**Background**

Bomb-disposal and search teams need to look at, grip and move suspect objects without sending a person. They want a small tracked robot with a manipulator arm, driven by radio, that two people can load into a van. Work is outdoors and in buildings: rain, dust, kerbs, grass slopes and narrow aisles.

**Goals**

- Lift 6.8 kg up to 0.45 m from the arm's shoulder, and 2.3 kg at full reach.
- Reach at least 1.2 m from the shoulder, and work through 90 degrees to either side while the base stands still.
- Grip objects up to 80 mm wide with 80 N.
- Drive at 0.9 m/s, climb a 25 degree slope with the arm stowed and mount an 80 mm kerb.
- Show the operator the views ahead and astern, the gripper, and an overview from at least 550 mm above the floor.
- Run 1.5 hours of mixed work on one charge.

**Constraints**

- Base without the arm, handle included: at most 720 mm long and 550 mm wide. Ground clearance at least 50 mm.
- Mass at most 32 kg.
- Protection to IP62 (IEC 60529).
- A raised load must stay up when power fails. A stop button on the robot must halt all motion.
- Supply 25.6 V nominal, to suit the teams' chargers. Video at 1.3 GHz and control at 2.4 GHz, both on 50 ohm antennas, to suit their control stations.
- Volume: 150 a year.
- The maker is a small robotics firm with its own machining, assembly and electronics benches. Outside suppliers offer sheet metal, welding, casting, moulding, printing, gear cutting, heat treatment, coating and circuit boards.

## Design

**What the loads ask**

Three cases size the robot. At full reach, 2.3 kg at 1.34 m gives 30 Nm about the shoulder, and the arm's own estimated 5 kg adds about 33: 63 Nm. Close in, the elbow is worst off, because its lever is the forearm however near the load is: 6.8 kg × 9.81 × 0.70 m = 47 Nm, and about 55 with the forearm's own mass. On a 25 degree slope, 28.5 kg pulls back with 118 N. With a tenth of the load square to the slope as rolling drag, that makes 143 N.

**A short base under a long arm**

The arm stands on a turret ahead of the middle, so that it reaches farther past the nose. The track base is 620 mm long and 480 wide, on a 420 wheelbase.

Tipping is the price. At full reach, 2.3 kg hangs 1.24 m ahead of the front axle, a moment of 28 Nm, and I estimate that the robot tips at 1.3 kg there. With a margin of 1.2, that leaves 18 Nm missing. Ballast alone would take 18 / (9.81 × 0.42 m) = 4.4 kg at the rear axle and pass the mass limit. A wheelbase 56 mm longer, shared between both ends, gives only 280 N × 0.028 m = 8 Nm. The two together might do, but every job would then carry them. I kept the base short and light and gave the arm a load chart: 6.8 kg to 0.45 m, 2.3 kg to 0.9 m and 1 kg at full reach. The controller keeps to it by joint angles and currents, and draws it in on slopes. That misses the brief, so the wheelbase must grow by those 56 mm at the nose alone. I estimate that 4 kg of wheels, motor, belts and nose go forward with the axle; the rest gives 240 N × 0.056 m = 13 Nm, and 1 kg of ballast at the rear axle adds 5. Abeam, the cleats' flat edge is the pivot: 294 N × 0.214 m, less the arm's 34 Nm, leaves 29 against the load's 26. Each track must therefore stand 20 mm farther out, for 6 Nm more. At 713 × 520 mm the robot keeps its size limits, but its 30 kg are estimated and must be weighed against 32. The slope then asks 151 of the tracks' 157 N on a guessed drag: measure it, and fit track motors of higher rated torque if it is larger.

**Tracks and their drives**

A chain of hinged links would need 50 pins a side. One moulded belt of stiff polyurethane, 112 wide and 4 thick, replaces it, with windows for the sprocket's 20 teeth and a cleat at every second bar. Heat, moulding scatter, creep and tension may add 23.4 mm to its 1,400 mm length. The idler slides 14 mm outward, which takes up 28.

Each track motor reaches 170 mm into a hull that is 224 wide inside, so two cannot lie end to end. One drives a rear wheel and the other a front wheel, and both sides use the same pieces. Rated torque is 7 Nm on a radius of 89 mm: 157 N from both tracks, against the slope's 143. At 110 rpm the belts run at 1.03 m/s. Each axle runs in two 6003 bearings, the outer one 25 mm from the wheel's middle.

The batteries sit in pods inside the track loops. Motors, turret drive and main board fill the hull.

**Joints that hold without a brake**

Planetary joints would need a brake each. Turret, shoulder and elbow instead use three like worm sets: module 2, a 23 mm worm and a 36-tooth bronze wheel. The lead angle is atan(2/23) = 5 degrees, below the friction angle in grease, about 6, so a load should stay up without power. The price is efficiency, which I rate at 40%:

- shoulder: 5 Nm × 36 × 0.4 = 72 Nm, rated 68, needs about 67, as worked out below;
- elbow: 4.2 Nm gives 60, rated 57, needs 55;
- turret: 1.4 Nm gives 20, enough to swing the stretched arm with 2.3 kg on a slope of about 18 degrees.

A cone clutch in each wheel slips at 28, 90 and 79 Nm for turret, shoulder and elbow, so that a blow doesn't break teeth. The angle sensor sits on the output shaft and keeps its reading. The shoulder's wheel pushes its shaft sideways with 68 / 0.036 = 1.9 kN. Two 6804 bearings stand on one side of the wheel and a bronze bush on the other.

**The elbow's motor stays at the shoulder**

A worm set at the elbow, about 1.3 kg, would add 8 Nm, and the shoulder's drive would carry the whole moment at full reach: over 70 Nm, against its rated 68. Two like towers carry the arm between them: one drives the shoulder, the other drives the elbow by a chain inside the upper arm. The chain takes the forearm's moment to its own tower, so the shoulder's drive feels forearm and load as if they hung at the elbow. Its worst case is 6.8 kg held close in above a level upper arm: 9.4 kg × 9.81 × 0.64 m = 59 Nm, and about 8 for the upper arm itself. On a sprocket radius of 22.5 mm, 57 Nm pulls 2.5 kN, and the chain breaks at 15.6.

The chain's loop is 56 mm high, which sets the arm's 64 × 44 × 2 box section. The chain's pull presses it with 2,500 N / 344 mm² = 7 MPa at its side windows, and 67 Nm at the root bends it with 67,000 / 7,540 mm³ = 9 MPa more. The forearm is a 38 × 1.5 tube, at about 32 MPa with 6.8 kg.

**Wrist, gripper and mast**

The wrist turns endlessly on two 6902 bearings, with a slip ring for the gripper's wires. Its 3 Nm hold 6.8 kg gripped 40 mm off centre. In the gripper, a Tr10 × 2 screw pulls a rack between two toothed wheels with about 2.3 kN. Half of that on an 11.25 mm radius gives 89 N at the pads' far ends. The screw's lead angle of 4 degrees is below the friction angle in grease, about 6, so the grip should hold without power. A pitch of 3 mm would close the fingers in 5 s instead of 8, but its 6.4 degrees would also need the friction of washers and gearhead.

A mast fixed to the deck would stand in the arm's sweep, so it is carried on the elbow tower and turns with the turret. Pan and tilt servos give 0.5 Nm, where the 0.5 kg head needs about 0.15.

**How the pieces are made at 150 a year**

The hull is bent and welded 5052 sheet. Bearing housings, towers and turret are turned or milled 6061. Worms, spur gears and the arm's shafts are steel, and the teeth of worms and gears are hardened. Tracks, sprockets, end covers and pods are moulded: each has a shape that machining can't reach well, and 300 to 600 are needed a year. The moulded covers need draft. Trays, hoods and camera shells are sintered PA12, which takes hollow shapes without tools. Motors, servos, bearings, worm wheels, chain, slip rings, cameras, radio and batteries are bought.

**Wires through moving joints**

The turret turns only 100 degrees each way, between stop pins, so its trunk simply twists inside the hollow shaft. The arm cable makes a loop at shoulder and elbow. Wrist and camera pan have slip rings.

**Assembly and service**

Hull, running gear, main board and pods come first, then the end covers. The deck is built on the bench with turret and radio, plugged in and screwed down. Its wires are long enough to lift it. Two of its front screws also hold a sprung carrying strap, because with the rear handle alone the second person would have to lift by the smooth nose. The strap leaves 45 mm for a gloved hand and takes half the robot's weight, 140 N, straight to the hull's rim. It comes off before the deck does, as two more screws lie under it. The far tower is pressed on while the chain shaft stands on an anvil. Then come the shoulder shaft, the near tower and the chain. Forearm, cameras, mast and covers finish it. The chain is tensioned through its hatch, and each track by a jack screw.

**Check against the brief**

- Base size: met, 643 × 480 mm with the handle, and 657 long with the idlers fully out.
- Ground clearance: met, 56 mm.
- Mass: budgeted at 25 kg, but the pieces add up to about 28.5. To be weighed against 32.
- 6.8 kg at 0.45 m: to be tested. The margin against tipping is only 1.1 to 1.2. With 18 Nm more against the load's 23, it becomes about 1.9. On estimated masses the shoulder's drive has 1 Nm to spare and the elbow's 2: weigh the arm, and gear both motors lower if it is heavier.
- 2.3 kg at full reach: missed. The joints hold it, but tipping limits it to 1 kg.
- Reach and side work: met, 1.34 m and 100 degrees.
- Grip: width met, 91 mm at the narrowest part of the pads. Force to be tested, 89 N expected.
- Speed: met, 1.03 m/s.
- Slope and kerb: to be tested. Nose and tail end about 12 mm behind the cleats, so the tracks touch a kerb first.
- Views: met with four cameras. The overview lens stays above 600 mm at every tilt.
- Run time: to be tested. 230 Wh allow 154 W on average.
- IP62: missed in part. Hull, ends, pods, radio case and turret hood have gaskets, still to be tested. So are towers, wrist box, arm camera and mast head, which are only bedded in sealant and need gaskets if they leak. The chain and the gripper's rack are only guarded.
- Load held without power: missed at the wrist, which an off-centre load may roll back. The worms hold turret, shoulder and elbow, and the gripper's screw holds the grip, both still to be tested.
- Stop button: missed at the wrist. It cuts every drive and applies the track brakes, which is still to be tested, but an off-centre load may still roll the wrist back.
- Supply and antennas: met, with two 25.6 V packs and 50 ohm antennas for 1.3 and 2.4 GHz.
- Volume: not shown. The processes suit 150 a year, but the hours per robot must be worked out for the maker's own benches.

Other weak spots: the arm cable's tight loop at the shoulder must be cycled on the first robot. A sprocket tooth on the moulding's weld line is weaker against hard edges, so the mould's gates must put that line between two teeth.

None of these changes is in the model below yet, and all three points hold up its release:

1. Draw the longer nose, the wider stance and the ballast, and try 2.3 kg at full reach both ahead and abeam, since the sums rest on estimated masses.
2. Give the wrist's motor a spring-applied brake, and the shoulder's and elbow's too if a shaken arm creeps. The wrist's must hold 6.8 kg × 9.81 × 0.04 m = 2.7 Nm, which is 11 mNm ahead of the 246:1 gearhead. The forearm has room for it behind the motor, but the wrist board needs a driver and two more pins.
3. Ask the buyer whether chain and rack, which carry no current, may stay outside IP62, and seal them if not.

design.py (build123d, millimetres) builds the pieces and their assembly, and ends with product, the parts list, where each made piece names the folder of its shop programs. Its other words: bodies: what moves as one, the first standing still; joins: how the copies of a body hold; joints: a tree, each at 0 in the pose drawn; couples: gears, screws, belts and cables; rolls: how it runs on the floor; order: each copy with the way it comes from, and how far; show: about six seconds of the product at work; along: threaded on before the wire is fixed; yearly: how many are made in a year; spec: the ratings, loads, sizes and flows of such a product; drives: what moves each axis; tools: tool points with their payload; harnesses: wires and cables with their ends, holds and runs, cut to length. Part 1 of 5:

FILE: design.py
"""Tracked reconnaissance robot with a turret, a two-link arm, a gripper and a pan-tilt mast. It faces -y."""
import math
from contextlib import contextmanager

from build123d import *


# ---------------------------------------------------------------- pose
SHOULDER_ANGLE = 35.5  # upper arm above the rearward level
FOREARM_ANGLE = 8  # forearm above the forward level
WRIST_ANGLE, CAMERA_ROLL, FINGER_ANGLE = 25, 10, 5

# ---------------------------------------------------------------- running gear
TRACK_PITCH, SPROCKET_TEETH, WHEELBASE, AXLE_Z = 28, 20, 420, 100
TRACK_X, TRACK_W, TRACK_T, TRACK_RIB = 184, 112, 4, 1.5
TRACK_R = TRACK_PITCH * SPROCKET_TEETH / math.tau
TRACK_ROWS = SPROCKET_TEETH + 2 * WHEELBASE // TRACK_PITCH
WINDOW_L, WINDOW_W, WINDOW_STEP, WINDOW_FLARE = 16.4, 18, 33, 20
RIM_W, RIM_WALL = 32, 4.5  # the sprocket's rim, under the belt
RIM_R, FINS, FIN_T = TRACK_R - TRACK_T / 2 - TRACK_RIB, 10, 3.2
FIN_EDGE = [(RIM_R - RIM_WALL + 0.4, RIM_W / 2), (70, 39), (63, 39), (44, 18), (31, 18)]  # (radius, z) on the outer side
HUB_PCD, CARRIER_D, CARRIER_PCD, TRACK_MOTOR_PCD, AXLE_HEX = 62, 76, 56, 35, 14
AXLE_BEARINGS, AXLE_SEAL, TRACK_MOTOR_Z, TRACK_MOTOR_L = (17, 39), 50, -13, 160  # from the hull's side
AXLE_SOCKET_D, AXLE_SOCKET_Z = 22, -8  # its outside and its mouth
KEYWAY_W, KEYWAY_TOP, KEYWAY_END, RUN_OUT_D = 4, 7.8, 12.5, 4.5  # DIN 6885 for the motor's shaft of 12 and its key 4 x 4
# The idler goes in to fit the belt, and out to take up 2% of its length: heat 5.3, moulding 4.2, pull 2.7, creep 7 and pretension 4.2
TENSION_IN, TENSION_OUT, TENSION_Y, TENSION_SCREWS, JACK_Z, JACK_L = 4, 14, 170, [(0, -12), (0, 12)], 4.6, 35
IDLER_FLAT, IDLER_FLANGE_T, IDLER_PLATE_T = 28, 8, 13
IDLER_SLOTS, IDLER_PLATE_X = [(s * 13, t * 29) for s in (-1, 1) for t in (-1, 1)], (TENSION_IN - TENSION_OUT) / 2
IDLER_SCREWS = [(IDLER_PLATE_X + x, y) for x, y in IDLER_SLOTS]

# ---------------------------------------------------------------- hull
HULL_X, HULL_Y, HULL_Z, HULL_T = 115, 255, 56, 3  # half width, half length, underside, sheet
RIM_Z, RIM_T, RIM_WIDTH, DECK_T = 139, 5, 14, 3
GASKET_FREE, GASKET_T, GASKET_INSET, SPACER_D, SPACER_HOLE = 3, 2, 0.3, 7, 6.8  # closed-cell foam, squeezed by a third onto spacers
DECK_Z = RIM_Z + RIM_T + GASKET_T
DECK_TOP = DECK_Z + DECK_T
DECK_SCREWS = [(s * 108, y) for s in (-1, 1) for y in (-165, -18, 75, 165)] + [(s * x, t * 247) for s in (-1, 1) for t in (-1, 1) for x in (36, 108)]
NOSE_Z, NOSE_H, NOSE_L, DRUM_L, DRUM_W, COVER_T = 102.5, 93, 34, 40, 84, 2.5
BULKHEAD_T, NOSE_SPACER, NOSE_SCREWS = 2, 12, [(s * 94, t * 30) for s in (-1, 1) for t in (-1, 1)]  # a driver passes the track motor
TUB_Y, DECK_PLAY = HULL_Y - BULKHEAD_T, 0.5  # the bulkheads back the end gaskets all round, and the deck drops in between them
LAMP_X, LAMP_D, LAMP_Z, PANE_W, PANE_H, PANE_RECESS = 70, 16, 33, 56, 42, 3
LAMPS = [(-LAMP_X, 0), (LAMP_X, 0)]
DRUM_RIM_W, DRUM_RIM_H, NOSE_FACET = 9, 1.2, 8  # each end of the cover falls away from a ridge at this angle
NOSE_WIRE_HOLE, CAMERA_SCREWS = (32, 0), [(-10, 0), (10, 0)]
POD_L, POD_H, POD_W, POD_Z = 216, 66, 83, 96
POD_SCREWS = [(s * 92, t * 17) for s in (-1, 1) for t in (-1, 1)]
WELL_D, WELL_FLOOR = 9, 3
PACK_L, PACK_H, PACK_W, POD_WIRE_HOLE = 152, 56, 68, (94, 0)
MAIN_BOARD, MAIN_BOARD_Y, STANDOFF_H = (170, 140), 98, 10
MAIN_BOARD_SCREWS = [(x, y) for x in (-80, 0, 80) for y in (-65, 65)]
HANDLE_X, HANDLE_Y, HANDLE_Z, HANDLE_ANGLE = 88, 226, 169, 20
HANDLE_D, HANDLE_WALL, HANDLE_LEG, HANDLE_R, HANDLE_BOLT = 22, 2, 46, 56, 11
FOOT_SCREWS, FOOT_THREAD = [(-8, -8), (8, -8), (0, 9)], 7.2  # from the handle's end
STRAP_X, STRAP_Y, STRAP_W, STRAP_T, STRAP_H = 108, -247, 20, 2, 45  # the nose's carrying strap, with room for a gloved hand
STRAP_SCREWS = [(s * STRAP_X, STRAP_Y) for s in (-1, 1)]  # two of the deck's
ANTENNA_X, ANTENNA_Y, SWITCH_X, STOP_Y, MASTER_Y = 60, 221, -72, 62, 108
CHARGE_SOCKET = (72, 62)
DECK_VENTS = [(s * 72, -216) for s in (-1, 1)]
RADIO_Y, RADIO_Z, RADIO_W, RADIO_L, RADIO_H, LID_T = 128, 208, 110, 158, 30, 2
STAND_W, STAND_L, STAND_Y, RADIO_WIRE_Y = 70, 104, 116, 150
STAND_SCREWS = [(s * 28, t * 45) for s in (-1, 1) for t in (-1, 1)]
RADIO_LID_SCREWS = [(s * 50, t * 74) for s in (-1, 1) for t in (-1, 1)]
MODEM_Y, MODEM_SCREWS = -24, [(-41, 0), (41, 0)]
REST_Y, REST_H, VENTS = 44, 42.5, [(-36, 54), (36, 54)]  # the stowed arm presses its bumper by 0.5

# ---------------------------------------------------------------- worm drive of turret, shoulder and elbow
# Z is the joint's axis, from the wall that carries the drive; the worm lies along X
# Mesh and clutch are packed with polyglycol gear grease NLGI 2, friction 0.1
WORM_MODULE, WORM_D, WHEEL_TEETH, WHEEL_W, WHEEL_D = 2, 23, 36, 14, 77
WORM_Y, WORM_Z, WORM_TIP = -(WORM_D + WORM_MODULE * WHEEL_TEETH) / 2, 20, WORM_D + 2 * WORM_MODULE
SPUR_MODULE, SPUR_TEETH, SPUR_W, SPUR_X, SPUR_PIN = 1, 34, 6, -35, 9.5
MOTOR_Y, JOINT_MOTOR_L, JOINT_MOTOR_PCD = WORM_Y - SPUR_MODULE * SPUR_TEETH, 96, 26
WORM_BEARING_X, CARRIER_FRONT, CARRIER_REAR, CARRIER_W, CARRIER_H = 23, -34, 42, 33, 40
CARRIER_SCREWS = [(s * 28, WORM_Y + t * 12) for s in (-1, 1) for t in (-1, 1)]
CAP_SCREWS, SENSOR_SCREWS = [(-12, -15), (12, 15)], [(-24, 0), (24, 0)]
SHAFT_HEX, CLUTCH_D, CLUTCH_FLATS, SPRING_Z = 17, 56, 24, 30
CLUTCH_SQUARE = (CLUTCH_FLATS + 0.02, 4)  # side and corner radius
CONE_D, CONE_ANGLE, CONE_GAP = 54, 15, 1.6  # at the wheel's faces, half angle, between the two cones
# Thickness, free and set height: 1.4, 4.4 and 3.9 kN on two greased cones, which slip at 28, 90 and 79 N m
CLUTCH_SPRINGS = {"Turret": (1.5, 3.45, 3), "Shoulder": (2, 3.6, 2.4), "Elbow": (2, 3.6, 2.6)}
BRIDGE_T, BRIDGE_RELIEF, BRIDGE_BORE, SENSOR_H, SHIM_T = 5, 1.5, 20, 6, 0.5
HEX_PLAY, HEX_PRESS = 0.06, 0.03  # across flats: where a screw locks the hub, and where it is pressed on

# ---------------------------------------------------------------- turret
TURRET_Y, BASE_D, BASE_H, BASE_PCD, BASE_PILOT = -92, 224, 34, 208, 72
RING_Z, RING_H, RING_INNER_PCD, RING_OUTER_PCD = 180, 15, 45, 83  # crossed-roller ring 35 x 95 x 15
TABLE_Z, TABLE_D = 214, 248
TABLE_GROOVE = (TABLE_D - 2, -22, -19)
TURRET_RANGE, TURRET_STOP, STOP_PIN_D, STOP_PIN_L, STOP_PIN_DEPTH = 100, 105, 6, 24, 9  # one pin in the base meets two in the table
STOP_ANGLE = TURRET_STOP + 2 * math.degrees(math.asin(STOP_PIN_D / BASE_PCD))
SHOULDER_Y, SHOULDER_Z = -108, 320
TOWER_X, TOWER_WALL, TOWER_DEPTH, TOWER_COVER_T, ELBOW_COVER_T = 39, 4, 52, 2.5, 4
TOWER_SOLE, TOWER_TOP = TABLE_Z - SHOULDER_Z, 43
TOWER_OUTLINE = [(-53, TOWER_SOLE), (86, TOWER_SOLE), (86, 14, 4), (59, TOWER_TOP, 4), (-31, TOWER_TOP, 4), (-41, 32, 4), (-53, -15, 4)]
TOWER_POCKET = [(-50, -103, 14), (83, -103, 14), (83, 5, 10), (53, 37, 10), (21, 37, 8), (12, 40, 10), (-36, 40, 41), (-50, -15, 20)]
TOWER_COVER_SCREWS = [(-49, -102), (82, -102), (69, 26), (-33, 34.5)]
TOWER_FEET, TOWER_FOOT_H = [(x, z) for x in (-59, 92) for z in (4, 29)], 7
TOWER_WIRE_HOLE, TOWER_WIRE_D, ARM_GLAND, MAST_GROMMET = (64, -55), 20, (24, 36), (2, 44)
GREASE_PLUGS = [(TOWER_OUTLINE[0][0], y, -23) for y in (-46, -60)]  # in the front of the shoulder's tower
TURRET_BOARD, TURRET_BOARD_H = (62, 116), 8
TURRET_BOARD_SCREWS = [(s * 26, t * 53) for s in (-1, 1) for t in (-1, 1)]
HOOD_W, HOOD_FRONT, HOOD_REAR, HOOD_H, HOOD_FOOT_T = 69, -68, 71, 67, 4
HOOD_SCREWS = [(s * 20, y) for s in (-1, 1) for y in (-75, 76)]
HOOD_LID_L, HOOD_OPENING, HOOD_LID_SCREWS = 59, (57, 47, 16), [(s * 28.5, t * 23.5) for s in (-1, 1) for t in (-1, 1)]  # over the board's plugs
HOOD_LID_Y, HOOD_GROMMET_WALL = HOOD_REAR - HOOD_LID_L / 2, TOWER_X - HOOD_W / 2 + COVER_T

# ---------------------------------------------------------------- arm
UPPER_ARM, ARM_H, ARM_W, ARM_WALL, ARM_GAP, SIDE_COVER_T = 640, 64, 44, 2, 40, 1
CHEEK_IN, CHEEK_L, CHEEK_PCD = 9, 96, 46
CHEEK_PINS = [(0, -CHEEK_PCD / 2), (0, CHEEK_PCD / 2)]
FLANGE_PCD, FLANGE_FACE, FLANGE_SINK = 45, -12, 11.2  # screws ISO 10642 M5 lie flush in the outer face of the shoulder shaft's flange
CHEEK_SCREWS = [(x, y) for x in (54, 86) for y in (-19, 19)]
ARM_SCREWS = CHEEK_SCREWS + [(UPPER_ARM - x, y) for x, y in CHEEK_SCREWS]
CLIPS, CABLE_Y, ARM_WIRE_HOLE = [(160 + 120 * k, -2) for k in range(4)], -12, (114, -8)
ARM_WINDOWS, ARM_WINDOW = [(220, 0), (460, 0)], (90, 36)  # to press the clips' nuts in and thread the chain
SIDE_COVER_SCREWS = [(86, 0), (UPPER_ARM - 62, 0)]  # a straight driver passes the shoulder's tower
HATCH_X, HATCH, HATCH_SCREWS = 350, (70, 32, 6), [(s * 44, t * 12) for s in (-1, 1) for t in (-1, 1)]  # in the underside, over the turnbuckle
CHAIN_PITCH, CHAIN_ROLLER, CHAIN_INSIDE, CHAIN_W, CHAIN_PLATE_H, TOOTH_W = 12.7, 7.75, 4.88, 14.8, 11.15, 4.5  # ISO 606 084: breaks at 15.6 kN, 6 times its rated pull
CHAIN_TEETH, CHAIN_Z, CHAIN_SET, CHAIN_RUN = 11, -0.5, 4.8, 6  # each length runs 6 pitches past its sprocket
CHAIN_R = CHAIN_PITCH / 2 / math.sin(math.pi / CHAIN_TEETH)
CHEEK_R, GUARD_T, GUARD_W, GUARD_SCREW = ARM_H / 2 - ARM_WALL - 0.2, 1.6, 23.6, (32, 14.5)
ELBOW_OFFSET, ELBOW_W, EAR_T, EAR_HEX, ELBOW_FROM, ELBOW_TO = 66, 48, 6, 13, -12, 58
ELBOW_BOLTS, GUIDE_SCREWS = [(x, -27) for x in (-3, 23, 49)], [(48, -15), (48, 15)]
FOREARM_D, FOREARM_WALL, WRIST_X, WRIST_SOCKET = 38, 1.5, 272, 26
WRIST_SCREW_Z, WRIST_SCREW_ANGLES, WRIST_MOTOR_Z, WRIST_BEARINGS = 17, (60, 180, 300), 22, (90, 165)
SLIP_RING_Z, SLIP_RING_SET, SPINDLE_PIN, WRIST_WIRE_Z, WRIST_LEAD_X = 44, 55, 34, 35, 14.5
WRIST_PILOT, WRIST_WINDOW_Z, SPINDLE_WIRE_Z, SPINDLE_BORE, SPINDLE_FLANGE, SPINDLE_TIP = 33.1, 77, 80, 10, 181, 191
SMALL_MOTOR_L, SMALL_MOTOR_PCD = 72, 18
WRIST_BOX, WRIST_BOX_Z, WRIST_BOX_TOP, WRIST_PLUG_X = (88, 46), 40, 54, 22
WRIST_BOX_SCREWS, WRIST_LID_SCREWS = [(-31, 0), (14, 0)], [(s * 39.5, t * 18.5) for s in (-1, 1) for t in (-1, 1)]
WRIST_BOARD, WRIST_BOARD_H, WRIST_BOARD_SCREWS = (68, 38), 32, [(-30, -15), (30, 15)]
CAMERA_X, CAMERA_L, CLAMP_W, CAMERA_TOP, CAMERA_CHIN = 408, 76, 18, (126, 39), (78, 27)
CAMERA_FOOT_SCREWS, CAMERA_FACE_SCREWS, CAMERA_WIRE_H = [(66, 0), (98, 0)], [(56, 0), (142, -30), (142, 30)], 152
LENS_H, CAMERA_POST, CAMERA_PLUG = 122, 36, (102, 35, 66)  # the purge screw in the near flank

# ---------------------------------------------------------------- gripper
GRIPPER_X, GRIPPER_L, GRIPPER_D, GRIP_PLATE_T = WRIST_X + SPINDLE_FLANGE, 86, 42, 4
GRIPPER_BORE, GRIPPER_SCREW_Z, GRIPPER_SCREW_ANGLES = 37, 5, (110, 180, 250)
HEAD_X = GRIPPER_X + GRIPPER_L + GRIP_PLATE_T
HEAD_L, HEAD_H, PIVOT_X, HEAD_SLOT = 48, 38, 26, 28
HEAD_SCREWS = [(s * 14.5, t * 7) for s in (-1, 1) for t in (-1, 1)]
# A greased screw Tr10 x 2 draws a rack between two hardened wheels: 3 N m give 2.3 kN, and 89 N at each pad's far end
GRIP_MODULE, GRIP_TEETH, GRIP_WHEEL_W, GRIP_BACKLASH, GRIP_PIN = 1.25, 18, 10, 0.06, 8
GRIP_THREAD, GRIP_THREAD_END, RACK_Y, RACK_L = {"d": 10, "pitch": 2}, 37.4, 9, 12.5
GRIP_FLOAT = 1  # the screw slides so far each way on the motor's shaft and pin, so that only its two washers take thrust
RACK_PITCH = math.pi * GRIP_MODULE
RACK_X = PIVOT_X + RACK_PITCH / 2
PIVOT_Y = RACK_Y + GRIP_MODULE * GRIP_TEETH / 2
KNUCKLE_H, KNUCKLE_PINS, FINGER_SCREWS = 18, [(-6.3, 0), (6.3, 0)], [(22, 0), (36, 0)]
FINGER_L, FINGER_Y, FINGER_T = 146, 7, 5
PAD_L, PAD_T, PAD_VEE = 26, 5.5, 3.5  # a vee across the pad holds a pipe by its shape
PAD_X = FINGER_L - 1 - PAD_L / 2

# ---------------------------------------------------------------- mast
MAST_X, MAST_Y, MAST_Z, MAST_TOP, MAST_D, MAST_WALL = 114, -120, 250, 531, 30, 3
MAST_FOOT_H, MAST_FOOT_SCREWS, MAST_SETS = 46, [(s * 14, z) for s in (-1, 1) for z in (6, 38)], (12, 34)
MAST_BOX_Z, MAST_BOX_SCREWS, MAST_WIRE_Z, MAST_TOP_SCREW = 455, (-26, 26), 10, -8
PAN_PLATE, YOKE_SCREWS = (-28, 42, 48), [(-22, 42), (36, 42)]  # rear, front, half width
PAN_TEETH, PAN_GEAR_Z, PAN_SET, PAN_BEARINGS, CAPSULE_Z = 28, 33, -5, (5, 17), -24  # module 1
TILT_X, TILT_Z, HEAD_W = 20, 96, 62
HORN_HEX, HORN_T = 14, 6
SERVO_SCREWS, ZOOM_AT, ZOOM_SCREWS = [(-6, -7), (22, 7)], (14, 26), [(-15, 0), (15, 0)]
HEAD_OUTLINE = [(-40, -42, 22), (44, -42, 30), (47, 48, 10), (-12, 50, 40), (-40, 26, 6)]
HEAD_LID_SCREWS = [(-34, 20), (-12, -36), (38, -8)]
HEAD_PANEL, HEAD_PANEL_W, HEAD_PANEL_DEPTH, YOKE_BLEND = (-34, 34), 36, 0.6, 3

# ---------------------------------------------------------------- wiring
TRUNK_D, TRUNK_THREAD, ARM_CABLE_D, THIN_CABLE_D, TIE_MOUNT_H = 6.4, 12, 5.5, 4, 4.5
FLOOR_TIES = {  # x, y and the cable's direction
    "pack 1": (45, 14, 180), "pack 2": (-28, 6, 195), "pack 3": (-85, -40, 270), "motor 1": (99, 100, 270), "motor 2": (94, -20, 270), "motor 3": (88, -150, 270),
    "nose 1": (-45, -40, 270), "nose 2": (-30, -172, 290),
}
TRUNK_TIE, DECK_TIES = (-8, -45), {"switches": (-45, 88, 180), "charge": (66, 96, 270)}  # on the turret's worm carrier, and under the deck
DECK_GROMMET_D, DECK_COAX_X, PACK_SOCKET = 26, 7, (PACK_L / 2, 0, 34)
RADIO_SOCKET, RADIO_COAX_X, ZOOM_SOCKET, SERVO_SOCKETS = (0, 26, 11), 36, (-26, 5, 22), [(25, 0, -8), (25, 0, -17)]

# ---------------------------------------------------------------- standard parts
PITCH = {2: 0.4, 2.5: 0.45, 3: 0.5, 4: 0.7, 5: 0.8, 6: 1, 12: 1.5}
CLEAR = {2: 2.4, 2.5: 2.9, 3: 3.4, 4: 4.5, 5: 5.5, 6: 6.6}
CLINCH = {3: (4.2, 6.3, 1.5), 4: (5.4, 7.9, 2)}  # hole, body and height of a self-clinching nut
CAP_HEAD = {2: 3.8, 2.5: 4.5, 3: 5.5, 4: 7, 5: 8.5, 6: 10}
KEY = {2: 1.5, 2.5: 2, 3: 2.5, 4: 3, 5: 4, 6: 5}
BEARINGS = {"688": (8, 16, 5), "6002": (15, 32, 9), "6003": (17, 35, 10), "6801": (12, 21, 5), "6802": (15, 24, 5), "6804": (20, 32, 7), "6902": (15, 28, 7), "7001": (12, 28, 8)}
LEAD_IN, DRAFT, RIB_DRAFT, WASHER_T = 0.4, 1.2, 0.6, 3
HOUSING_FIT, SHAFT_FIT = 0.01, 0.01  # interference of bearing seats, M7 and k5

X, Y, Z = Vector(1, 0, 0), Vector(0, 1, 0), Vector(0, 0, 1)
CUT, KEEP = Mode.SUBTRACT, Mode.INTERSECT
STANDING = (Align.CENTER, Align.CENTER, Align.MIN)


# ================================================================ turned profiles
def steps(start, *lands, bore=False, lead=LEAD_IN):
    """A turned contour as (radius, z) points. Each land is (diameter, z of its end), or (diameter, z, end diameter) for a cone. Proud corners get a lead-in."""
    points, z, sign = [], start, -1 if bore else 1
    for k, (d, end, *cone) in enumerate(lands):
        r0, r1 = d / 2, (cone[0] if cone else d) / 2
        before = lands[k - 1][2 if len(lands[k - 1]) > 2 else 0] / 2 if k else None
        after = lands[k + 1][0] / 2 if k + 1 < len(lands) else None
        proud = lambda r, other: lead and not cone and (other is None or sign * (r - other) > 2 * lead)
        points += [(r0 - sign * lead, z), (r0, z + lead)] if proud(r0, before) else [(r0, z)]
        points += [(r1, end - lead), (r1 - sign * lead, end)] if proud(r1, after) else [(r1, end)]
        z = end
    return [p for k, p in enumerate(points) if k == 0 or p != points[k - 1]]


def bored(start, *lands, lead=LEAD_IN):
    return steps(start, *lands, bore=True, lead=lead)


def cone_d(z):
    """The diameter of the clutch's cones at a height on the joint's axis."""
    return CONE_D - 2 * (WHEEL_W / 2 - abs(z - WORM_Z)) * math.tan(math.radians(CONE_ANGLE))


# Each is (outside, bore).
AXLE_LANDS = (AXLE_SOCKET_D, 17), (17 + SHAFT_FIT, 60), (16, 94)
AXLE = steps(AXLE_SOCKET_Z, *AXLE_LANDS), []
IDLER_STUB = steps(9, *AXLE_LANDS), []
AXLE_SPACER = steps(27, (22, 39)), bored(27, (17.1, 39))  # takes the end screw's pull past the balls
AXLE_CARRIER = steps(0, (CARRIER_D, 6), (43, 57)), bored(0, (35 - HOUSING_FIT, 27), (31, 39), (35 - HOUSING_FIT, 57))  # seats for bearings 6003
IDLER_CARRIER = steps(0, (84, IDLER_FLANGE_T), (43, 57)), AXLE_CARRIER[1]
MOTOR_FLANGE = steps(TRACK_MOTOR_Z, (70, -HULL_T), (34.95, 3)), bored(TRACK_MOTOR_Z, (24, 3))
WHEEL_HUB = steps(-20, (22, -9), (26, 14), (47.8, 18), (76, 23), (34, 26)), bored(-20, (17.1, -8), (AXLE_HEX, 26))
ARM_REST = steps(0, (22, 5), (15, REST_H)), []
TURNTABLE = steps(-29, (TABLE_D, -17), (TABLE_D, 0, 234)), []
WORM = steps(-48, (7.98, -33), (12 + SHAFT_FIT, -WORM_BEARING_X), (16, -16), (16, -10.5, WORM_TIP), (WORM_TIP, 10.5), (WORM_TIP, 16, 16), (16, WORM_BEARING_X), (12 + SHAFT_FIT, 31)), []
SPUR_GEAR = steps(0, (SPUR_MODULE * (SPUR_TEETH + 2), SPUR_W), (18, 13), lead=0), bored(0, (8, 13))
HUB_CONE_END, LOOSE_CONE_END = WORM_Z - CONE_GAP / 2, WORM_Z + CONE_GAP / 2
CLUTCH_HUB = steps(5, (23, 11), (cone_d(12), 12), (cone_d(12), HUB_CONE_END, cone_d(HUB_CONE_END)), (27, 40)), bored(5, (SHAFT_HEX, 40))
CLUTCH_CONE = steps(LOOSE_CONE_END, (cone_d(LOOSE_CONE_END), 27.5, cone_d(27.5)), (CLUTCH_D + 1, SPRING_Z)), bored(LOOSE_CONE_END, (CLUTCH_FLATS, SPRING_Z), lead=0)
CLUTCH_NUT, NUT_FLATS, NUT_SET = (steps(0, (40, 6)), bored(0, (27, 6), lead=0)), 3.5, 3
CLUTCH_THREAD = {"d": 27, "pitch": 1}
SHAFT_TIP = CARRIER_H + BRIDGE_T + SENSOR_H
SHAFT_END = (19.5, 40), (15.9, SHAFT_TIP)  # hexagon for the clutch, stub for circlip, bush and sensor
BRIDGE_BUSH = steps(BRIDGE_RELIEF, (BRIDGE_BORE + 0.06, BRIDGE_T), lead=0.3), bored(BRIDGE_RELIEF, (16, BRIDGE_T), lead=0)
SHAFT_GROOVE, SPINDLE_GROOVE = (15.2, 40, 41.1), (14.3, 88.9, 90)  # DIN 471 for 16 and 15
TURRET_SHAFT = steps(-58, (23.96, -55), (56, -49), (35, -36), (24, 5), *SHAFT_END), bored(-58, (12, SHAFT_TIP))
SHOULDER_SHAFT = steps(-18.5, (31.96, -17), (58, FLANGE_FACE), (23.5, -11), (20 + SHAFT_FIT, 4.8), *SHAFT_END), bored(-18.5, (28, -16.5), (12, SHAFT_TIP))
CHAIN_SHAFT = steps(-59, (15 + SHAFT_FIT, -50.5), (19.5, -27), (20 + SHAFT_FIT, -19), (23.5, -11), (20 + SHAFT_FIT, 4.8), *SHAFT_END), bored(-59, (10, SHAFT_TIP))
ELBOW_SHAFT = steps(-29.6, (15 + SHAFT_FIT, -13), (19.5, 13), (15 + SHAFT_FIT, 29.6)), []
CHAIN_SPROCKET = steps(-8, (29, CHAIN_Z - TOOTH_W / 2), (49.6, CHAIN_Z + TOOTH_W / 2), (29, 8)), bored(-8, (SHAFT_HEX, 8))
# The rear bearing 6902 is tight in the housing and the front one on the spindle, so that the spindle slides in
WRIST_HOUSING = steps(0, (48, 62), (48, 72, 36), (36, 172)), bored(0, (38.1, WRIST_SOCKET), (WRIST_PILOT, 66), (28 - HOUSING_FIT, 97), (25, 165), (28.02, 172))
WRIST_MOUNT = steps(12, (34.6, WRIST_SOCKET), (WRIST_PILOT - 0.02, WRIST_SOCKET + 3)), bored(12, (22.5, WRIST_MOTOR_Z), (12, WRIST_SOCKET), (23, WRIST_SOCKET + 3))
WRIST_SPINDLE = steps(29, (11.96, 70), (14.98, 163), (14.98, 164, 15 + SHAFT_FIT), (15 + SHAFT_FIT, 172), (19, 173), (GRIPPER_D, SPINDLE_FLANGE), (GRIPPER_BORE - 0.04, SPINDLE_TIP)), []
GRIP_SCREW = steps(3, (GRIP_THREAD["d"], GRIP_THREAD_END), (5.96, HEAD_L - 1)), []
THRUST_WASHER = steps(-1.5, (11.9, 0), (14, 2.9), lead=0), bored(-1.5, (6.1, 2.9), lead=0)
FINGER_WHEEL = steps(-GRIP_WHEEL_W / 2, (GRIP_MODULE * (GRIP_TEETH + 2), GRIP_WHEEL_W / 2), lead=0), bored(-GRIP_WHEEL_W / 2, (6.05, GRIP_WHEEL_W / 2), lead=0)
PAN_SPINDLE = steps(CAPSULE_Z, (MAST_D - 2 * MAST_WALL - 0.2, 0), (MAST_D, 3), (17.5, 5), (15 + SHAFT_FIT, 33)), bored(CAPSULE_Z, (12.5, -4), (11, 33))
PAN_GEAR = steps(-11, (17.8, -10), (24, 0), (PAN_TEETH + 2, 5), lead=0), bored(-11, (15.05, 5))
PINION_HEX = 4.95  # tight on the servo's shaft
PAN_PINION = steps(0, (PAN_TEETH + 2, 5), lead=0), bored(0, (4.9, 5), lead=0)
TILT_TRUNNION = steps(-4, (11.7, -1), (14.5, 0), (12 + SHAFT_FIT, 5), lead=0.3), bored(-4, (8, 5))  # from the inner face of the yoke
TILT_CUP = steps(0, (24.7, 6.5)), bored(0, (21 - HOUSING_FIT, 5), (18, 6.5))  # for a bearing 6801


# ================================================================ features
def ring(diameter, count, first=0):
    return [(diameter / 2 * math.cos(a), diameter / 2 * math.sin(a)) for a in (math.radians(first + 360 * k / count) for k in range(count))]


def lift(pattern, z):
    return [(x, y, z) for x, y in pattern]


def shift(pattern, dx, dy):
    return [(x + dx, y + dy, *radius) for x, y, *radius in pattern]


def outline(corners, plane=Plane.XY):
    """A sketch through corners (x, y), or (x, y, radius) where it is rounded."""
    if sum(a[0] * b[1] - a[1] * b[0] for a, b in zip(corners, corners[1:] + corners[:1])) < 0:
        corners = corners[::-1]
    with BuildSketch(plane) as sketch:
        Polygon(*[c[:2] for c in corners], align=None)
        for corner in corners:
            if len(corner) > 2 and corner[2]:
                fillet(sketch.vertices().sort_by_distance((*corner[:2], 0))[0], corner[2])
    return sketch.sketch


def prism(corners, start, end, plane=Plane.XY, mode=Mode.ADD):
    extrude(outline(corners, plane.offset(start)), end - start, dir=plane.z_dir, mode=mode)


def slope(length, angle=DRAFT):
    return length * math.tan(math.radians(angle))


def drafted(corners, start, end, angle=DRAFT, mode=Mode.ADD):
    """A prism along Z that narrows from start to end."""
    extrude(outline(corners, Plane.XY.offset(start)), abs(end - start), dir=Z if end > start else -Z, taper=angle, mode=mode)


def posts(points, way, diameter, length, angle=RIB_DRAFT, mode=Mode.ADD):
    """Round posts that narrow along way, or widen at a negative angle."""
    with Locations(*[Plane(p, z_dir=way).location for p in points]):
        Cone(diameter / 2, diameter / 2 - slope(length, angle), length, align=STANDING, mode=mode)


def oblong(x0, x1, y0, y1, radius=0):
    return [(x0, y0, radius), (x1, y0, radius), (x1, y1, radius), (x0, y1, radius)]


def centred(length, width, radius=0):
    return oblong(-length / 2, length / 2, -width / 2, width / 2, radius)


def rods(points, way, diameter, length, mode=Mode.ADD):
    with Locations(*[Plane(p, z_dir=way).location for p in points]):
        Cylinder(diameter / 2, length, align=STANDING, mode=mode)


def disc(diameter, start, end, mode=Mode.ADD):
    rods([(0, 0, start)], Z, diameter, end - start, mode)


def holes(points, way, diameter, depth, counterbore=None, sink=0):
    """Holes that enter at the points; counterbore is (diameter, depth), sink the width of a 90 degree mouth."""
    rods(points, way, diameter, depth, CUT)
    if counterbore:
        rods(points, way, *counterbore, CUT)
    if sink:
        with Locations(*[Plane(p, z_dir=way).location for p in points]):
            Cone(diameter / 2 + sink, diameter / 2, sink, align=STANDING, mode=CUT)


def seat(point, way, diameter, depth):
    holes([point], way, diameter, depth, sink=LEAD_IN)


def tapped(points, way, size, depth):
    """Blind threads, with the tap drill's hole two pitches deeper."""
    holes(points, way, size - PITCH[size], depth + 2 * PITCH[size], counterbore=(size, depth))


def turned(outside, bore):
    back = bore[::-1] if bore else [(0, outside[-1][1]), (0, outside[0][1])]
    revolve(outline(outside + back, Plane.XZ), Axis.Z)


def groove(diameter, start, end):
    revolve(outline(oblong(diameter / 2, diameter / 2 + 1, start, end), Plane.XZ), Axis.Z, mode=CUT)


def hexagon(across_flats):
    return ring(across_flats / math.cos(math.pi / 6), 6, 30)


def hexagon_flats(across_flats, start, end, play=HEX_PLAY):
    with BuildSketch(Plane.XY.offset(start)) as waste:
        Circle(across_flats * 0.7)
        Polygon(*hexagon(across_flats - play), align=None, mode=CUT)
    extrude(waste.sketch, end - start, mode=CUT)


def flat(height, start, end):
    prism(oblong(height, height + 5, -10, 10), start, end, mode=CUT)


def gear_outline(module, teeth, backlash, phase=0):
    """Involute teeth of 20 degrees, the first one at the angle phase."""
    pitch_r = module * teeth / 2
    base, tip, root = pitch_r * math.cos(math.radians(20)), pitch_r + module, pitch_r - 1.25 * module
    involute = lambda r: math.tan(math.acos(min(base / r, 1))) - math.acos(min(base / r, 1))
    half = lambda r: (math.pi * module / 2 - backlash) / (2 * pitch_r) + involute(pitch_r) - involute(r)
    spot = lambda r, a: (r * math.cos(a), r * math.sin(a))
    foot = max(base, root)
    with BuildSketch() as sketch:
        with BuildLine():
            for k in range(teeth):
                a, step = math.radians(phase) + math.tau * k / teeth, math.tau / teeth
                for side in (-1, 1):
                    ThreePointArc(*[spot(r, a + side * half(r)) for r in (foot, pitch_r, tip)])
                    if foot > root:
                        Line(spot(root, a + side * half(foot)), spot(foot, a + side * half(foot)))
                ThreePointArc(spot(tip, a - half(tip)), spot(tip, a), spot(tip, a + half(tip)))
                Line(spot(root, a + half(foot)), spot(root, a + step - half(foot)))
        make_face()
    return sketch.sketch


def worm_gap(z):
    """The gap that the worm generates between two teeth of its wheel, at z from the wheel's middle plane."""
    radius, rise, depth = WORM_MODULE * WHEEL_TEETH / 2, WORM_MODULE / 2, 1.25 * WORM_MODULE
    low, high = WORM_D / 2 - depth, math.sqrt((WORM_D / 2 + depth) ** 2 - z**2)

    def flank(y, side):
        r = math.hypot(y, z)
        x = rise * math.atan2(z, y) + side * (math.pi * rise / 2 + 0.08 - slope(r - WORM_D / 2, 20))
        contact = (y - WORM_D / 2) / (rise * z / r**2 + side * slope(y / r, 20))
        return Vector(contact, y + WORM_Y).rotate(Axis.Z, math.degrees((x - contact) / radius))

    left, right = [[flank(y, side) for y in (low, (low + high) / 2, high)] for side in (-1, 1)]
    with BuildSketch(Plane.XY.offset(z)) as sketch:
        with BuildLine():
            ThreePointArc(*left)
            Polyline(left[-1], *[-(WORM_Y + high) * foot.normalized() for foot in (left[-1], right[-1])], right[-1])
            ThreePointArc(*right[::-1])
            Line(right[0], left[0])
        make_face()
    return sketch.sketch


def worm_thread(module, diameter, first, last):
    """A right-hand single-start groove of 40 degrees, over the turns first to last; it crosses +X at z = 0."""
    lead = math.pi * module
    half = lambda depth: lead / 4 - slope(depth, 20)
    corners = [(diameter / 2 - depth, side * half(depth)) for depth, side in ((1.25 * module, -1), (-1.2 * module, -1), (-1.2 * module, 1), (1.25 * module, 1))]
    turn = Solid.sweep(outline(corners, Plane.XZ).face(), Wire([Edge.make_helix(lead, lead, diameter / 2)]), is_frenet=True)
    for k in range(first, last):
        add(Pos(0, 0, k * lead) * turn, mode=CUT)


def station(count, teeth, span, radius):
    """The place count pitches along a belt round two like wheels at x = 0 and x = length, with span as (pitches, length): X along the belt, Y outward."""
    pitches, length = span
    count %= teeth + 2 * pitches
    back = count >= teeth / 2 + pitches
    count -= back * (teeth / 2 + pitches)
    run, wrap = min(count, pitches), max(count - pitches, 0)
    place = Pos(run * length / pitches, 0) * Rot(0, 0, -360 * wrap / teeth) * Pos(0, radius)
    return Pos(length, 0) * Rot(0, 0, 180) * place if back else place


def frame(origin, x, z):
    return Plane(origin, x_dir=x, z_dir=z).location


def point(place, *local):
    return tuple(round(v, 3) for v in (place * Pos(*local)).position)


def heading(place, way):
    return tuple(round(v, 6) for v in (place * Pos(Vector(way))).position - place.position)


# ================================================================ frames
# Both sides are alike, one turned half round: the left motor drives a rear wheel and the right one a front wheel
SIDES = {"left": Location(), "right": Rot(0, 0, 180)}
DRIVE_AXLE, IDLER_AXLE = (frame((HULL_X, s * WHEELBASE / 2, AXLE_Z), Y, X) for s in (1, -1))
POD = frame((HULL_X, 0, POD_Z), Y, X)
TENSIONER = frame((HULL_X, -TENSION_Y, AXLE_Z), Y, X)
NOSE = frame((0, -HULL_Y, NOSE_Z), X, -Y)
HANDLE = Pos(0, HANDLE_Y, HANDLE_Z) * Rot(HANDLE_ANGLE, 0, 0)
RADIO = Pos(0, RADIO_Y, RADIO_Z)
TURRET_DRIVE = frame((0, TURRET_Y, DECK_Z), X, -Z)
TABLE = Pos(0, TURRET_Y, TABLE_Z)
SHOULDER = frame((0, SHOULDER_Y, SHOULDER_Z), Y, X)
ELBOW_TOWER, SHOULDER_TOWER = SHOULDER * Pos(0, 0, TOWER_X), SHOULDER * Pos(0, 0, -TOWER_X)
ARM = SHOULDER * Rot(0, 0, SHOULDER_ANGLE)
ARM_END = ARM * Pos(UPPER_ARM, 0) * Rot(0, 0, 180)
ELBOW = ARM * Pos(UPPER_ARM, 0) * Rot(0, 0, -SHOULDER_ANGLE - FOREARM_ANGLE)
FOREARM = ELBOW * frame((0, ELBOW_OFFSET, 0), -X, Y)  # X forward along the tube, Z up
LENGTHWISE = frame((0, 0, 0), Z, X)  # for round pieces in the forearm: Z forward, X up
WRIST = FOREARM * Pos(WRIST_X, 0) * LENGTHWISE
WRIST_TOP = FOREARM * Pos(WRIST_X + WRIST_BOX_Z, 0)
GUIDE = Pos(62, 0, 34) * Rot(0, -20, 0)  # the cable's way off the elbow
ARM_CAMERA = FOREARM * Pos(CAMERA_X, 0) * Rot(-CAMERA_ROLL, 0, 0) * LENGTHWISE
HAND = FOREARM * Rot(-WRIST_ANGLE, 0, 0)
SPINDLE = HAND * Pos(WRIST_X, 0) * LENGTHWISE
PAN = Pos(MAST_X, MAST_Y, MAST_TOP)
TILT = PAN * frame((TILT_X, 0, TILT_Z), X, -Y)


# ================================================================ running gear
WINDOW_SECTION = [(s * (WINDOW_L / 2 + slope(max(y, -1.4), WINDOW_FLARE)), y) for s in (1, -1) for y in (-3, -1.4, 3)[::s]]


def make_track():  # one belt of stiff polyurethane, Shore 55 D and 150 MPa: the peak pull stretches its run by 2.7, and the idler takes up 28
    half, top = TRACK_W / 2, AXLE_Z - TRACK_R
    places = lambda counts: [station(k, SPROCKET_TEETH, (WHEELBASE // TRACK_PITCH, WHEELBASE), TRACK_R) for k in counts]
    with BuildPart() as cleat:
        prism([(-4.5, 1.5), (4.5, 1.5), (2.2, top), (-2.2, top)], -half, half)
        prism([(0, -half), (top - 4, -half), (top, -30), (top, 30), (top - 4, half), (0, half)], -6, 6, Plane.YZ, KEEP)
    with BuildPart() as rib:
        prism([(-4, -1), (4, -1), (2, RIM_R - TRACK_R), (-2, RIM_R - TRACK_R)], -half, half)
    with BuildPart() as window:
        prism(WINDOW_SECTION, -WINDOW_W / 2, WINDOW_W / 2)
    with BuildPart() as track:
        with BuildSketch():
            with Locations((WHEELBASE / 2, 0)):
                SlotCenterToCenter(WHEELBASE, 2 * TRACK_R + TRACK_T)
                SlotCenterToCenter(WHEELBASE, 2 * TRACK_R - TRACK_T, mode=CUT)
        extrude(amount=half, both=True)
        with Locations(*[p * Pos(0, 0, s * WINDOW_STEP) for p in places(range(TRACK_ROWS)) for s in (-1, 0, 1)]):
            add(window.part, mode=CUT)
        with Locations(*places(k + 0.5 for k in range(0, TRACK_ROWS, 2))):
            add(cleat.part)
        with Locations(*places(k + 0.5 for k in range(TRACK_ROWS))):
            add(rib.part)
    return track.part


def make_sprocket():
    half, top, foot = RIM_W / 2, FIN_EDGE[1][1], -34
    thin, lean = FIN_T / 2 - slope(top - foot, RIB_DRAFT), slope(half)
    with BuildPart() as fin:
        prism([(31, 0), (50, foot), (72, foot), (FIN_EDGE[0][0], 1 - half), *FIN_EDGE], -FIN_T, FIN_T, Plane.XZ)
        prism([(-thin, foot), (thin, foot), (FIN_T / 2, top), (-FIN_T / 2, top)], 0, RIM_R, Plane.YZ, KEEP)
    with BuildPart() as tooth:
        for side in (-1, 1):
            drafted(shift([(-1.5, -7), (2.5, -7), (9.5, -1.8), (9.5, 1.8), (2.5, 7), (-1.5, 7)], RIM_R, 0), 0, side * 7.5)
            drafted(shift([(0.1, -4.6), (6.4, -1.3), (6.4, 1.3), (0.1, 4.6)], RIM_R, 0), side * 7.5, side * 1.2, mode=CUT)
    with BuildPart() as sprocket:
        with PolarLocations(0, FINS, 180 / FINS):
            add(fin.part)
        for section in (
            shift([(lean - RIM_WALL, -half), (-lean, -half), (0, 0), (-lean, half), (-lean - RIM_WALL, half)], RIM_R, 0),  # rim
            [(24, 18), (38, 18), (37.9, 15), (32.6, 15), (32.4, 0), (29.6, 0), (29.4, 15), (24, 15)],  # hub
            [(63.2, top - 3.5), (69.8, top - 3.5), *FIN_EDGE[1:3]],  # outer ring
        ):
            revolve(outline(section, Plane.XZ), Axis.Z)
        with PolarLocations(0, SPROCKET_TEETH):
            add(tooth.part)
        posts(lift(ring(HUB_PCD, 5), 15), -Z, 9.2, 15)
        posts(lift(ring(HUB_PCD, 5), 18), -Z, 3.2, 26, -RIB_DRAFT, CUT)
    return sprocket.part


def make_wheel_hub():
    with BuildPart() as hub:
        turned(*WHEEL_HUB)
        prism(hexagon(AXLE_HEX), -8, 26, mode=CUT)
        holes(lift(ring(HUB_PCD, 5), 23), -Z, CLEAR[4], 5)
    return hub.part


def wheel_shaft(profile):
    turned(*profile)
    hexagon_flats(AXLE_HEX, 60, 94)
    tapped([(0, 0, 94)], -Z, 6, 15)


def make_idler_axle():
    with BuildPart() as axle:
        wheel_shaft(IDLER_STUB)
    return axle.part


def make_axle():
    with BuildPart() as axle:
        wheel_shaft(AXLE)
        seat((0, 0, AXLE_SOCKET_Z), Z, 12, 23)
        holes([(AXLE_SOCKET_D / 2, 0, KEYWAY_END)], -X, RUN_OUT_D, AXLE_SOCKET_D / 2)  # the slotting tool runs out into it
        prism(oblong(0, KEYWAY_TOP, -KEYWAY_W / 2, KEYWAY_W / 2), AXLE_SOCKET_Z, KEYWAY_END, mode=CUT)
    return axle.part


def turned_piece(profile):
    with BuildPart() as part:
        turned(*profile)
    return part.part


def make_axle_spacer():
    return turned_piece(AXLE_SPACER)


def make_axle_carrier():
    with BuildPart() as carrier:
        turned(*AXLE_CARRIER)
        holes(lift(ring(CARRIER_PCD, 4, 45), 0), Z, CLEAR[5], 6)
    return carrier.part


def make_idler_carrier():  # slides on the hull's closed side
    with BuildPart() as carrier:
        turned(*IDLER_CARRIER)
        for side in (-1, 1):
            prism(oblong(side * IDLER_FLAT, side * 50, -50, 50), 0, IDLER_FLANGE_T, mode=CUT)
        with BuildSketch():
            with Locations(*IDLER_SLOTS):
                SlotCenterToCenter(TENSION_IN + TENSION_OUT, CLEAR[5])
        extrude(amount=IDLER_FLANGE_T, mode=CUT)
    return carrier.part


def make_idler_plate():  # bonded inside the hull; its blind threads let no water in
    with BuildPart() as plate:
        prism(centred(40, 70, 5), -IDLER_PLATE_T, 0)
        prism(centred(26, 44, 6), -IDLER_PLATE_T, 0, mode=CUT)
        tapped(lift(IDLER_SLOTS, 0), -Z, 5, 9.3)
    return plate.part


def make_motor_flange():
    with BuildPart() as flange:
        turned(*MOTOR_FLANGE)
        holes(lift(ring(CARRIER_PCD, 4, 45), -HULL_T), -Z, 5, 10)
        holes(lift(ring(TRACK_MOTOR_PCD, 4), 3), -Z, CLEAR[4], 16, counterbore=(8, 11))
    return flange.part


def make_tension_block():
    with BuildPart() as block:
        prism(centred(12, 36, 2), 0, 12)
        holes(lift(TENSION_SCREWS, 0), Z, 5, 12)
        holes([(-6, 0, JACK_Z)], X, 5, 12)
    return block.part


# ================================================================ hull
def hull_section(inset):
    """The hull's cross-section, inset from its outside."""
    x, z, radius = HULL_X - inset, HULL_Z + inset, 2 * HULL_T - inset
    return [(-x, z, radius), (x, z, radius), (x, RIM_Z), (-x, RIM_Z)]


def hull_side_openings():
    """What is cut out of the left side, as a sketch in (y, z)."""
    with BuildSketch() as sketch:
        for pattern, diameter in (([(0, 0)], 35.2), (ring(CARRIER_PCD, 4, 45), CLEAR[5])):
            with Locations(*shift(pattern, WHEELBASE / 2, AXLE_Z)):
                Circle(diameter / 2)
        with Locations(*shift(IDLER_SCREWS, -WHEELBASE / 2, AXLE_Z), *shift(TENSION_SCREWS, -TENSION_Y, AXLE_Z)):
            Circle(CLEAR[5] / 2)
        with Locations(*shift([POD_WIRE_HOLE], 0, POD_Z)):
            Circle(8)
    return sketch.sketch


def make_hull_pan():
    with BuildPart() as pan:
        prism(hull_section(0), -TUB_Y, TUB_Y, Plane.XZ)
        prism(hull_section(HULL_T), -TUB_Y, TUB_Y, Plane.XZ, CUT)
        for side in SIDES.values():
            extrude(side * (Plane.YZ.offset(HULL_X) * hull_side_openings()), HULL_T, both=True, mode=CUT)
            holes([point(side * POD, *p) for p in POD_SCREWS], heading(side, -X), CLINCH[4][0], HULL_T)
        holes(lift(shift(MAIN_BOARD_SCREWS, 0, MAIN_BOARD_Y), HULL_Z), Z, 4.2, HULL_T)
    return pan.part

def make_bulkhead():  # one flat land for the whole end gasket
    with BuildPart() as bulkhead:
        prism(centred(2 * HULL_X, NOSE_H, 2), -BULKHEAD_T, 0)
        for pattern, diameter in ((NOSE_SCREWS, CLEAR[4]), (CAMERA_SCREWS, CLEAR[3]), ([NOSE_WIRE_HOLE], 10)):
            holes(lift(pattern, 0), -Z, diameter, BULKHEAD_T)
    return bulkhead.part


def hull_frame(thickness, hole, inset=0):
    with BuildPart() as part:
        prism(centred(2 * (HULL_X - inset), 2 * (TUB_Y - inset), 1), 0, thickness)
        prism(centred(2 * (HULL_X - RIM_WIDTH), 2 * (HULL_Y - RIM_WIDTH), 4), 0, thickness, mode=CUT)
        holes(lift(DECK_SCREWS, 0), Z, hole, thickness)
    return part.part


def make_hull_rim():
    return hull_frame(RIM_T, 4)


def make_deck_gasket():
    return hull_frame(GASKET_FREE, SPACER_HOLE, GASKET_INSET)


def gasket(length, width, radius, spacers, opening):
    with BuildPart() as part:
        prism(centred(length - 2 * GASKET_INSET, width - 2 * GASKET_INSET, radius), 0, GASKET_FREE)
        prism(opening, 0, GASKET_FREE, mode=CUT)
        holes(lift(spacers, 0), Z, SPACER_HOLE, GASKET_FREE)
    return part.part


def make_end_gasket():
    return gasket(2 * HULL_X, NOSE_H, 2, NOSE_SCREWS, centred(170, 76, 6))


def make_pod_gasket():  # it presses the pack into its cradle too
    return gasket(POD_L, POD_H, 7, POD_SCREWS, shift(centred(20, 20, 8), *POD_WIRE_HOLE))


def make_radio_gasket():
    return gasket(RADIO_W, RADIO_L, 4, RADIO_LID_SCREWS, centred(RADIO_W - 12, RADIO_L - 12, 18))


def make_deck():
    with BuildPart() as deck:
        prism(centred(2 * HULL_X, 2 * (TUB_Y - DECK_PLAY), 1), 0, DECK_T)
        feet = [p for s in (-1, 1) for p in shift(FOOT_SCREWS, s * HANDLE_X, HANDLE_Y)]
        for pattern, diameter in (
            (DECK_SCREWS + shift(STAND_SCREWS, 0, STAND_Y) + feet, CLEAR[4]),
            ([(0, TURRET_Y)], BASE_PILOT),
            (shift(ring(BASE_PCD, 6, 30), 0, TURRET_Y), CLEAR[6]),
            ([(0, RADIO_WIRE_Y)], DECK_GROMMET_D),
            ([(-ANTENNA_X, ANTENNA_Y), (ANTENNA_X, ANTENNA_Y), (SWITCH_X, STOP_Y), (SWITCH_X, MASTER_Y), CHARGE_SOCKET, *DECK_VENTS], 16.2),
        ):
            holes(lift(pattern, 0), Z, diameter, DECK_T)
        holes([(x, TURRET_Y - y, DECK_T) for x, y in CARRIER_SCREWS], -Z, CLEAR[4], DECK_T, sink=2.25)
    return deck.part


def nose_band(width, length, radius, inset=0):
    """A slice of the hull's rounded end, with draft all round."""
    x, y, z = width / 2 - inset, NOSE_H / 2 - inset, length - inset
    with BuildPart() as band:
        prism([(-y, 0), (y, 0), (y - slope(z), z, radius - inset), (slope(z) - y, z, radius - inset)], -x, x, Plane.YZ)
        prism([(-x, 0), (x, 0), (x - slope(60), 60), (slope(60) - x, 60)], -60, 60, Plane.XZ, KEEP)
    return band.part


def nose_body(inset):
    """The rounded end of the hull with its camera drum and lamp bosses, inset from the outside. It stays behind the tracks' cleats."""
    whole, drum = nose_band(2 * HULL_X, NOSE_L, 28, inset), nose_band(DRUM_W, DRUM_L, 24, inset)
    with BuildPart() as body:
        add(whole)
        for s in (-1, 1):
            for t in (-1, 1):
                split(bisect_by=Plane((s * (HULL_X - inset), 0, NOSE_L - 17 - inset / 2), z_dir=(s * 0.6, t * slope(1, NOSE_FACET), 0.8)), keep=Keep.BOTTOM)
        add(drum)
        posts(lift(LAMPS, NOSE_L + 2 - inset), -Z, 50 - 2 * inset, 12, -DRAFT)
    return body.part


def make_end_cover():
    rim = nose_band(DRUM_RIM_W, DRUM_L + DRUM_RIM_H, 24)
    with BuildPart() as hollow:
        add(nose_body(COVER_T))
        posts(lift(LAMPS, LAMP_Z - COVER_T), Z, 22 + 2 * COVER_T, 6, -DRAFT, CUT)
        drafted(centred(PANE_W + 5, PANE_H + 5, 6), DRUM_L - PANE_RECESS - 2, DRUM_L, -DRAFT, CUT)
        posts(lift(NOSE_SCREWS, NOSE_SPACER - GASKET_T), Z, 8.3, NOSE_L, -RIB_DRAFT, CUT)
    with BuildPart() as cover:
        add(nose_body(0))
        with Locations(*[(s * (DRUM_W - DRUM_RIM_W) / 2, 0) for s in (-1, 1)]):
            add(rim)
        add(hollow.part, mode=CUT)
        posts(lift(NOSE_SCREWS, NOSE_SPACER - GASKET_T), Z, 3.4, 12.5, mode=CUT)
        holes(lift(LAMPS, LAMP_Z), -Z, LAMP_D + 0.2, COVER_T)
        posts(lift(LAMPS, LAMP_Z), Z, 22, 5, -DRAFT, CUT)
        prism(centred(PANE_W + 0.6, PANE_H + 0.6, 4), DRUM_L - PANE_RECESS, DRUM_L, mode=CUT)
        prism(centred(PANE_W - 8, PANE_H - 8, 3), DRUM_L - PANE_RECESS - 2, DRUM_L, mode=CUT)
    return cover.part


def make_end_window():
    with BuildPart() as window:
        prism(centred(PANE_W, PANE_H, 4), 0, 2)
    return window.part


def pod_body(inset):
    x, y, z = POD_L / 2 - inset, POD_H / 2 - inset, POD_W - inset
    with BuildPart() as body:
        prism([(-x, 0), (x, 0), (x - slope(z), z, 22 - inset), (slope(z) - x, z, 22 - inset)], -y, y, Plane.XZ)
        prism([(-y, 0), (y, 0), (y - slope(2 * z), 2 * z), (slope(2 * z) - y, 2 * z)], -POD_L, POD_L, Plane.YZ, KEEP)
        fillet([e for e in body.edges() if e.center().Z > 1 and abs(e.center().Y) > 1], 7 - inset)
    return body.part


def make_battery_pod():
    tip, root = 0.65, 0.65 + slope(POD_W - PACK_W + 10, RIB_DRAFT)
    with BuildPart() as cradle:  # ribs round the pack's outer end
        for at, plane in ((-50, Plane.XZ), (0, Plane.XZ), (50, Plane.XZ), (0, Plane.YZ)):
            prism(shift([(-tip, PACK_W - 10), (tip, PACK_W - 10), (root, POD_W), (-root, POD_W)], at, 0), -POD_L / 2, POD_L / 2, plane)
        drafted(centred(PACK_L + 0.8, PACK_H + 0.8), PACK_W - 10, PACK_W, mode=CUT)
        drafted(centred(PACK_L + 3.6, PACK_H + 3.6), PACK_W - 10, PACK_W - 3, 15, CUT)  # ramps lead the pack in
    with BuildPart() as hollow:
        add(pod_body(COVER_T))
        add(cradle.part, mode=CUT)
        posts(lift(POD_SCREWS, 0), Z, WELL_D + 4, POD_W, -RIB_DRAFT, CUT)
    with BuildPart() as pod:
        add(pod_body(0))
        add(hollow.part, mode=CUT)
        posts(lift(POD_SCREWS, WELL_FLOOR), Z, WELL_D, POD_W, -RIB_DRAFT, CUT)
        holes(lift(POD_SCREWS, 0), Z, CLEAR[4], WELL_FLOOR)
    return pod.part


def make_handle():
    reach = HANDLE_LEG + HANDLE_R
    with BuildPart() as handle:
        with BuildLine():
            FilletPolyline((-HANDLE_X, 0), (-HANDLE_X, reach), (HANDLE_X, reach), (HANDLE_X, 0), radius=HANDLE_R)
        with BuildSketch(Plane((-HANDLE_X, 0, 0), z_dir=Y)):
            Circle(HANDLE_D / 2)
            Circle(HANDLE_D / 2 - HANDLE_WALL, mode=CUT)
        sweep()
        holes([(-HULL_X, HANDLE_BOLT, 0)], X, 5.2, 2 * HULL_X)
    return handle.part


FOOT_SOLE = Rot(-HANDLE_ANGLE, 0, 0) * Pos(0, 0, DECK_TOP - HANDLE_Z)


def make_handle_foot():
    sole = lambda y: point(FOOT_SOLE, 0, y)[1:]
    with BuildPart() as foot:
        prism([sole(-14), sole(24), (22, -14), (22, 14, 2), (-8, 14, 6)], -15, 15, Plane.YZ)
        seat((0, 22, 0), -Y, HANDLE_D + 0.4, 22)
        holes([(-15, HANDLE_BOLT, 0)], X, CLEAR[5], 30)
        tapped([point(FOOT_SOLE, *p, -1) for p in FOOT_SCREWS], heading(FOOT_SOLE, Z), 4, FOOT_THREAD + 1)
    return foot.part


def make_radio_stand():
    height = RADIO_Z - DECK_TOP
    with BuildPart() as stand:
        prism(centred(STAND_W - 4, STAND_L - 4, 6), 0, height)
        for k in range(5):
            prism(centred(STAND_W, STAND_L, 7), k * (height - 4) / 4, k * (height - 4) / 4 + 4)
        prism(centred(STAND_W - 9, STAND_L - 9, 4), 0, height, mode=CUT)
        rods(lift(STAND_SCREWS, 0), Z, 9, height)
        holes(lift(STAND_SCREWS, 0), Z, 3.3, 16)
        holes(lift(STAND_SCREWS, height), -Z, 3.3, 16)
    return stand.part


def make_radio_case():
    with BuildPart() as case:
        prism(centred(RADIO_W, RADIO_L, 5), 0, RADIO_H)
        prism(centred(RADIO_W - 5, RADIO_L - 5, 18), 2, RADIO_H, mode=CUT)
        holes(lift(shift(STAND_SCREWS, 0, STAND_Y - RADIO_Y), 0), Z, CLEAR[4], 2)
        holes(lift(shift(MODEM_SCREWS, 0, MODEM_Y), 0), Z, CLEAR[3], 2)
        holes([(0, RADIO_WIRE_Y - RADIO_Y, 0)], Z, 26, 2)
        tapped(lift(RADIO_LID_SCREWS, RADIO_H), -Z, 3, 7)
    return case.part


def make_radio_lid():
    with BuildPart() as lid:
        prism(centred(RADIO_W, RADIO_L, 5), 0, LID_T)
        holes(lift(RADIO_LID_SCREWS, 0), Z, CLEAR[3], LID_T)
        holes([(0, REST_Y, 0)], Z, CLEAR[5], LID_T)
        holes(lift(VENTS, 0), Z, 16.2, LID_T)
    return lid.part


def make_arm_rest():
    with BuildPart() as rest:
        turned(*ARM_REST)
        tapped([(0, 0, 0)], Z, 5, 12)
    return rest.part


# ================================================================ worm drive
def make_worm_carrier():
    low, high = WORM_Y - CARRIER_W / 2, WORM_Y + CARRIER_W / 2
    with BuildPart() as carrier:
        prism([(CARRIER_FRONT, MOTOR_Y - 16), (-WORM_BEARING_X, MOTOR_Y - 16), (-WORM_BEARING_X, low), (CARRIER_REAR, low), (CARRIER_REAR, high), (CARRIER_FRONT, high)], 0, CARRIER_H)
        prism(oblong(-WORM_BEARING_X, WORM_BEARING_X, 4, CARRIER_H - 4, 5.5), -high, -low, Plane.XZ, CUT)
        disc(WHEEL_D + 1, 0, CARRIER_H, CUT)
        seat((CARRIER_REAR, WORM_Y, WORM_Z), -X, 28 - HOUSING_FIT, CARRIER_REAR + 31)  # for bearings 7001
        holes([(CARRIER_FRONT, WORM_Y, WORM_Z)], X, 22, 3)
        seat((CARRIER_FRONT, MOTOR_Y, WORM_Z), X, 16 - HOUSING_FIT, 11)  # one bore for a bearing 688 and the motor's pilot
        holes([(CARRIER_FRONT, MOTOR_Y + y, WORM_Z + z) for y, z in ring(JOINT_MOTOR_PCD, 4, 45)], X, CLEAR[3], 11, counterbore=(6, 4))
        tapped(lift(CARRIER_SCREWS, 0), Z, 4, 7.2)
        tapped(lift(CARRIER_SCREWS, CARRIER_H), -Z, 4, 7.2)
        tapped([(CARRIER_REAR, WORM_Y + y, WORM_Z + z) for y, z in CAP_SCREWS], -X, 3, 7)
    return carrier.part
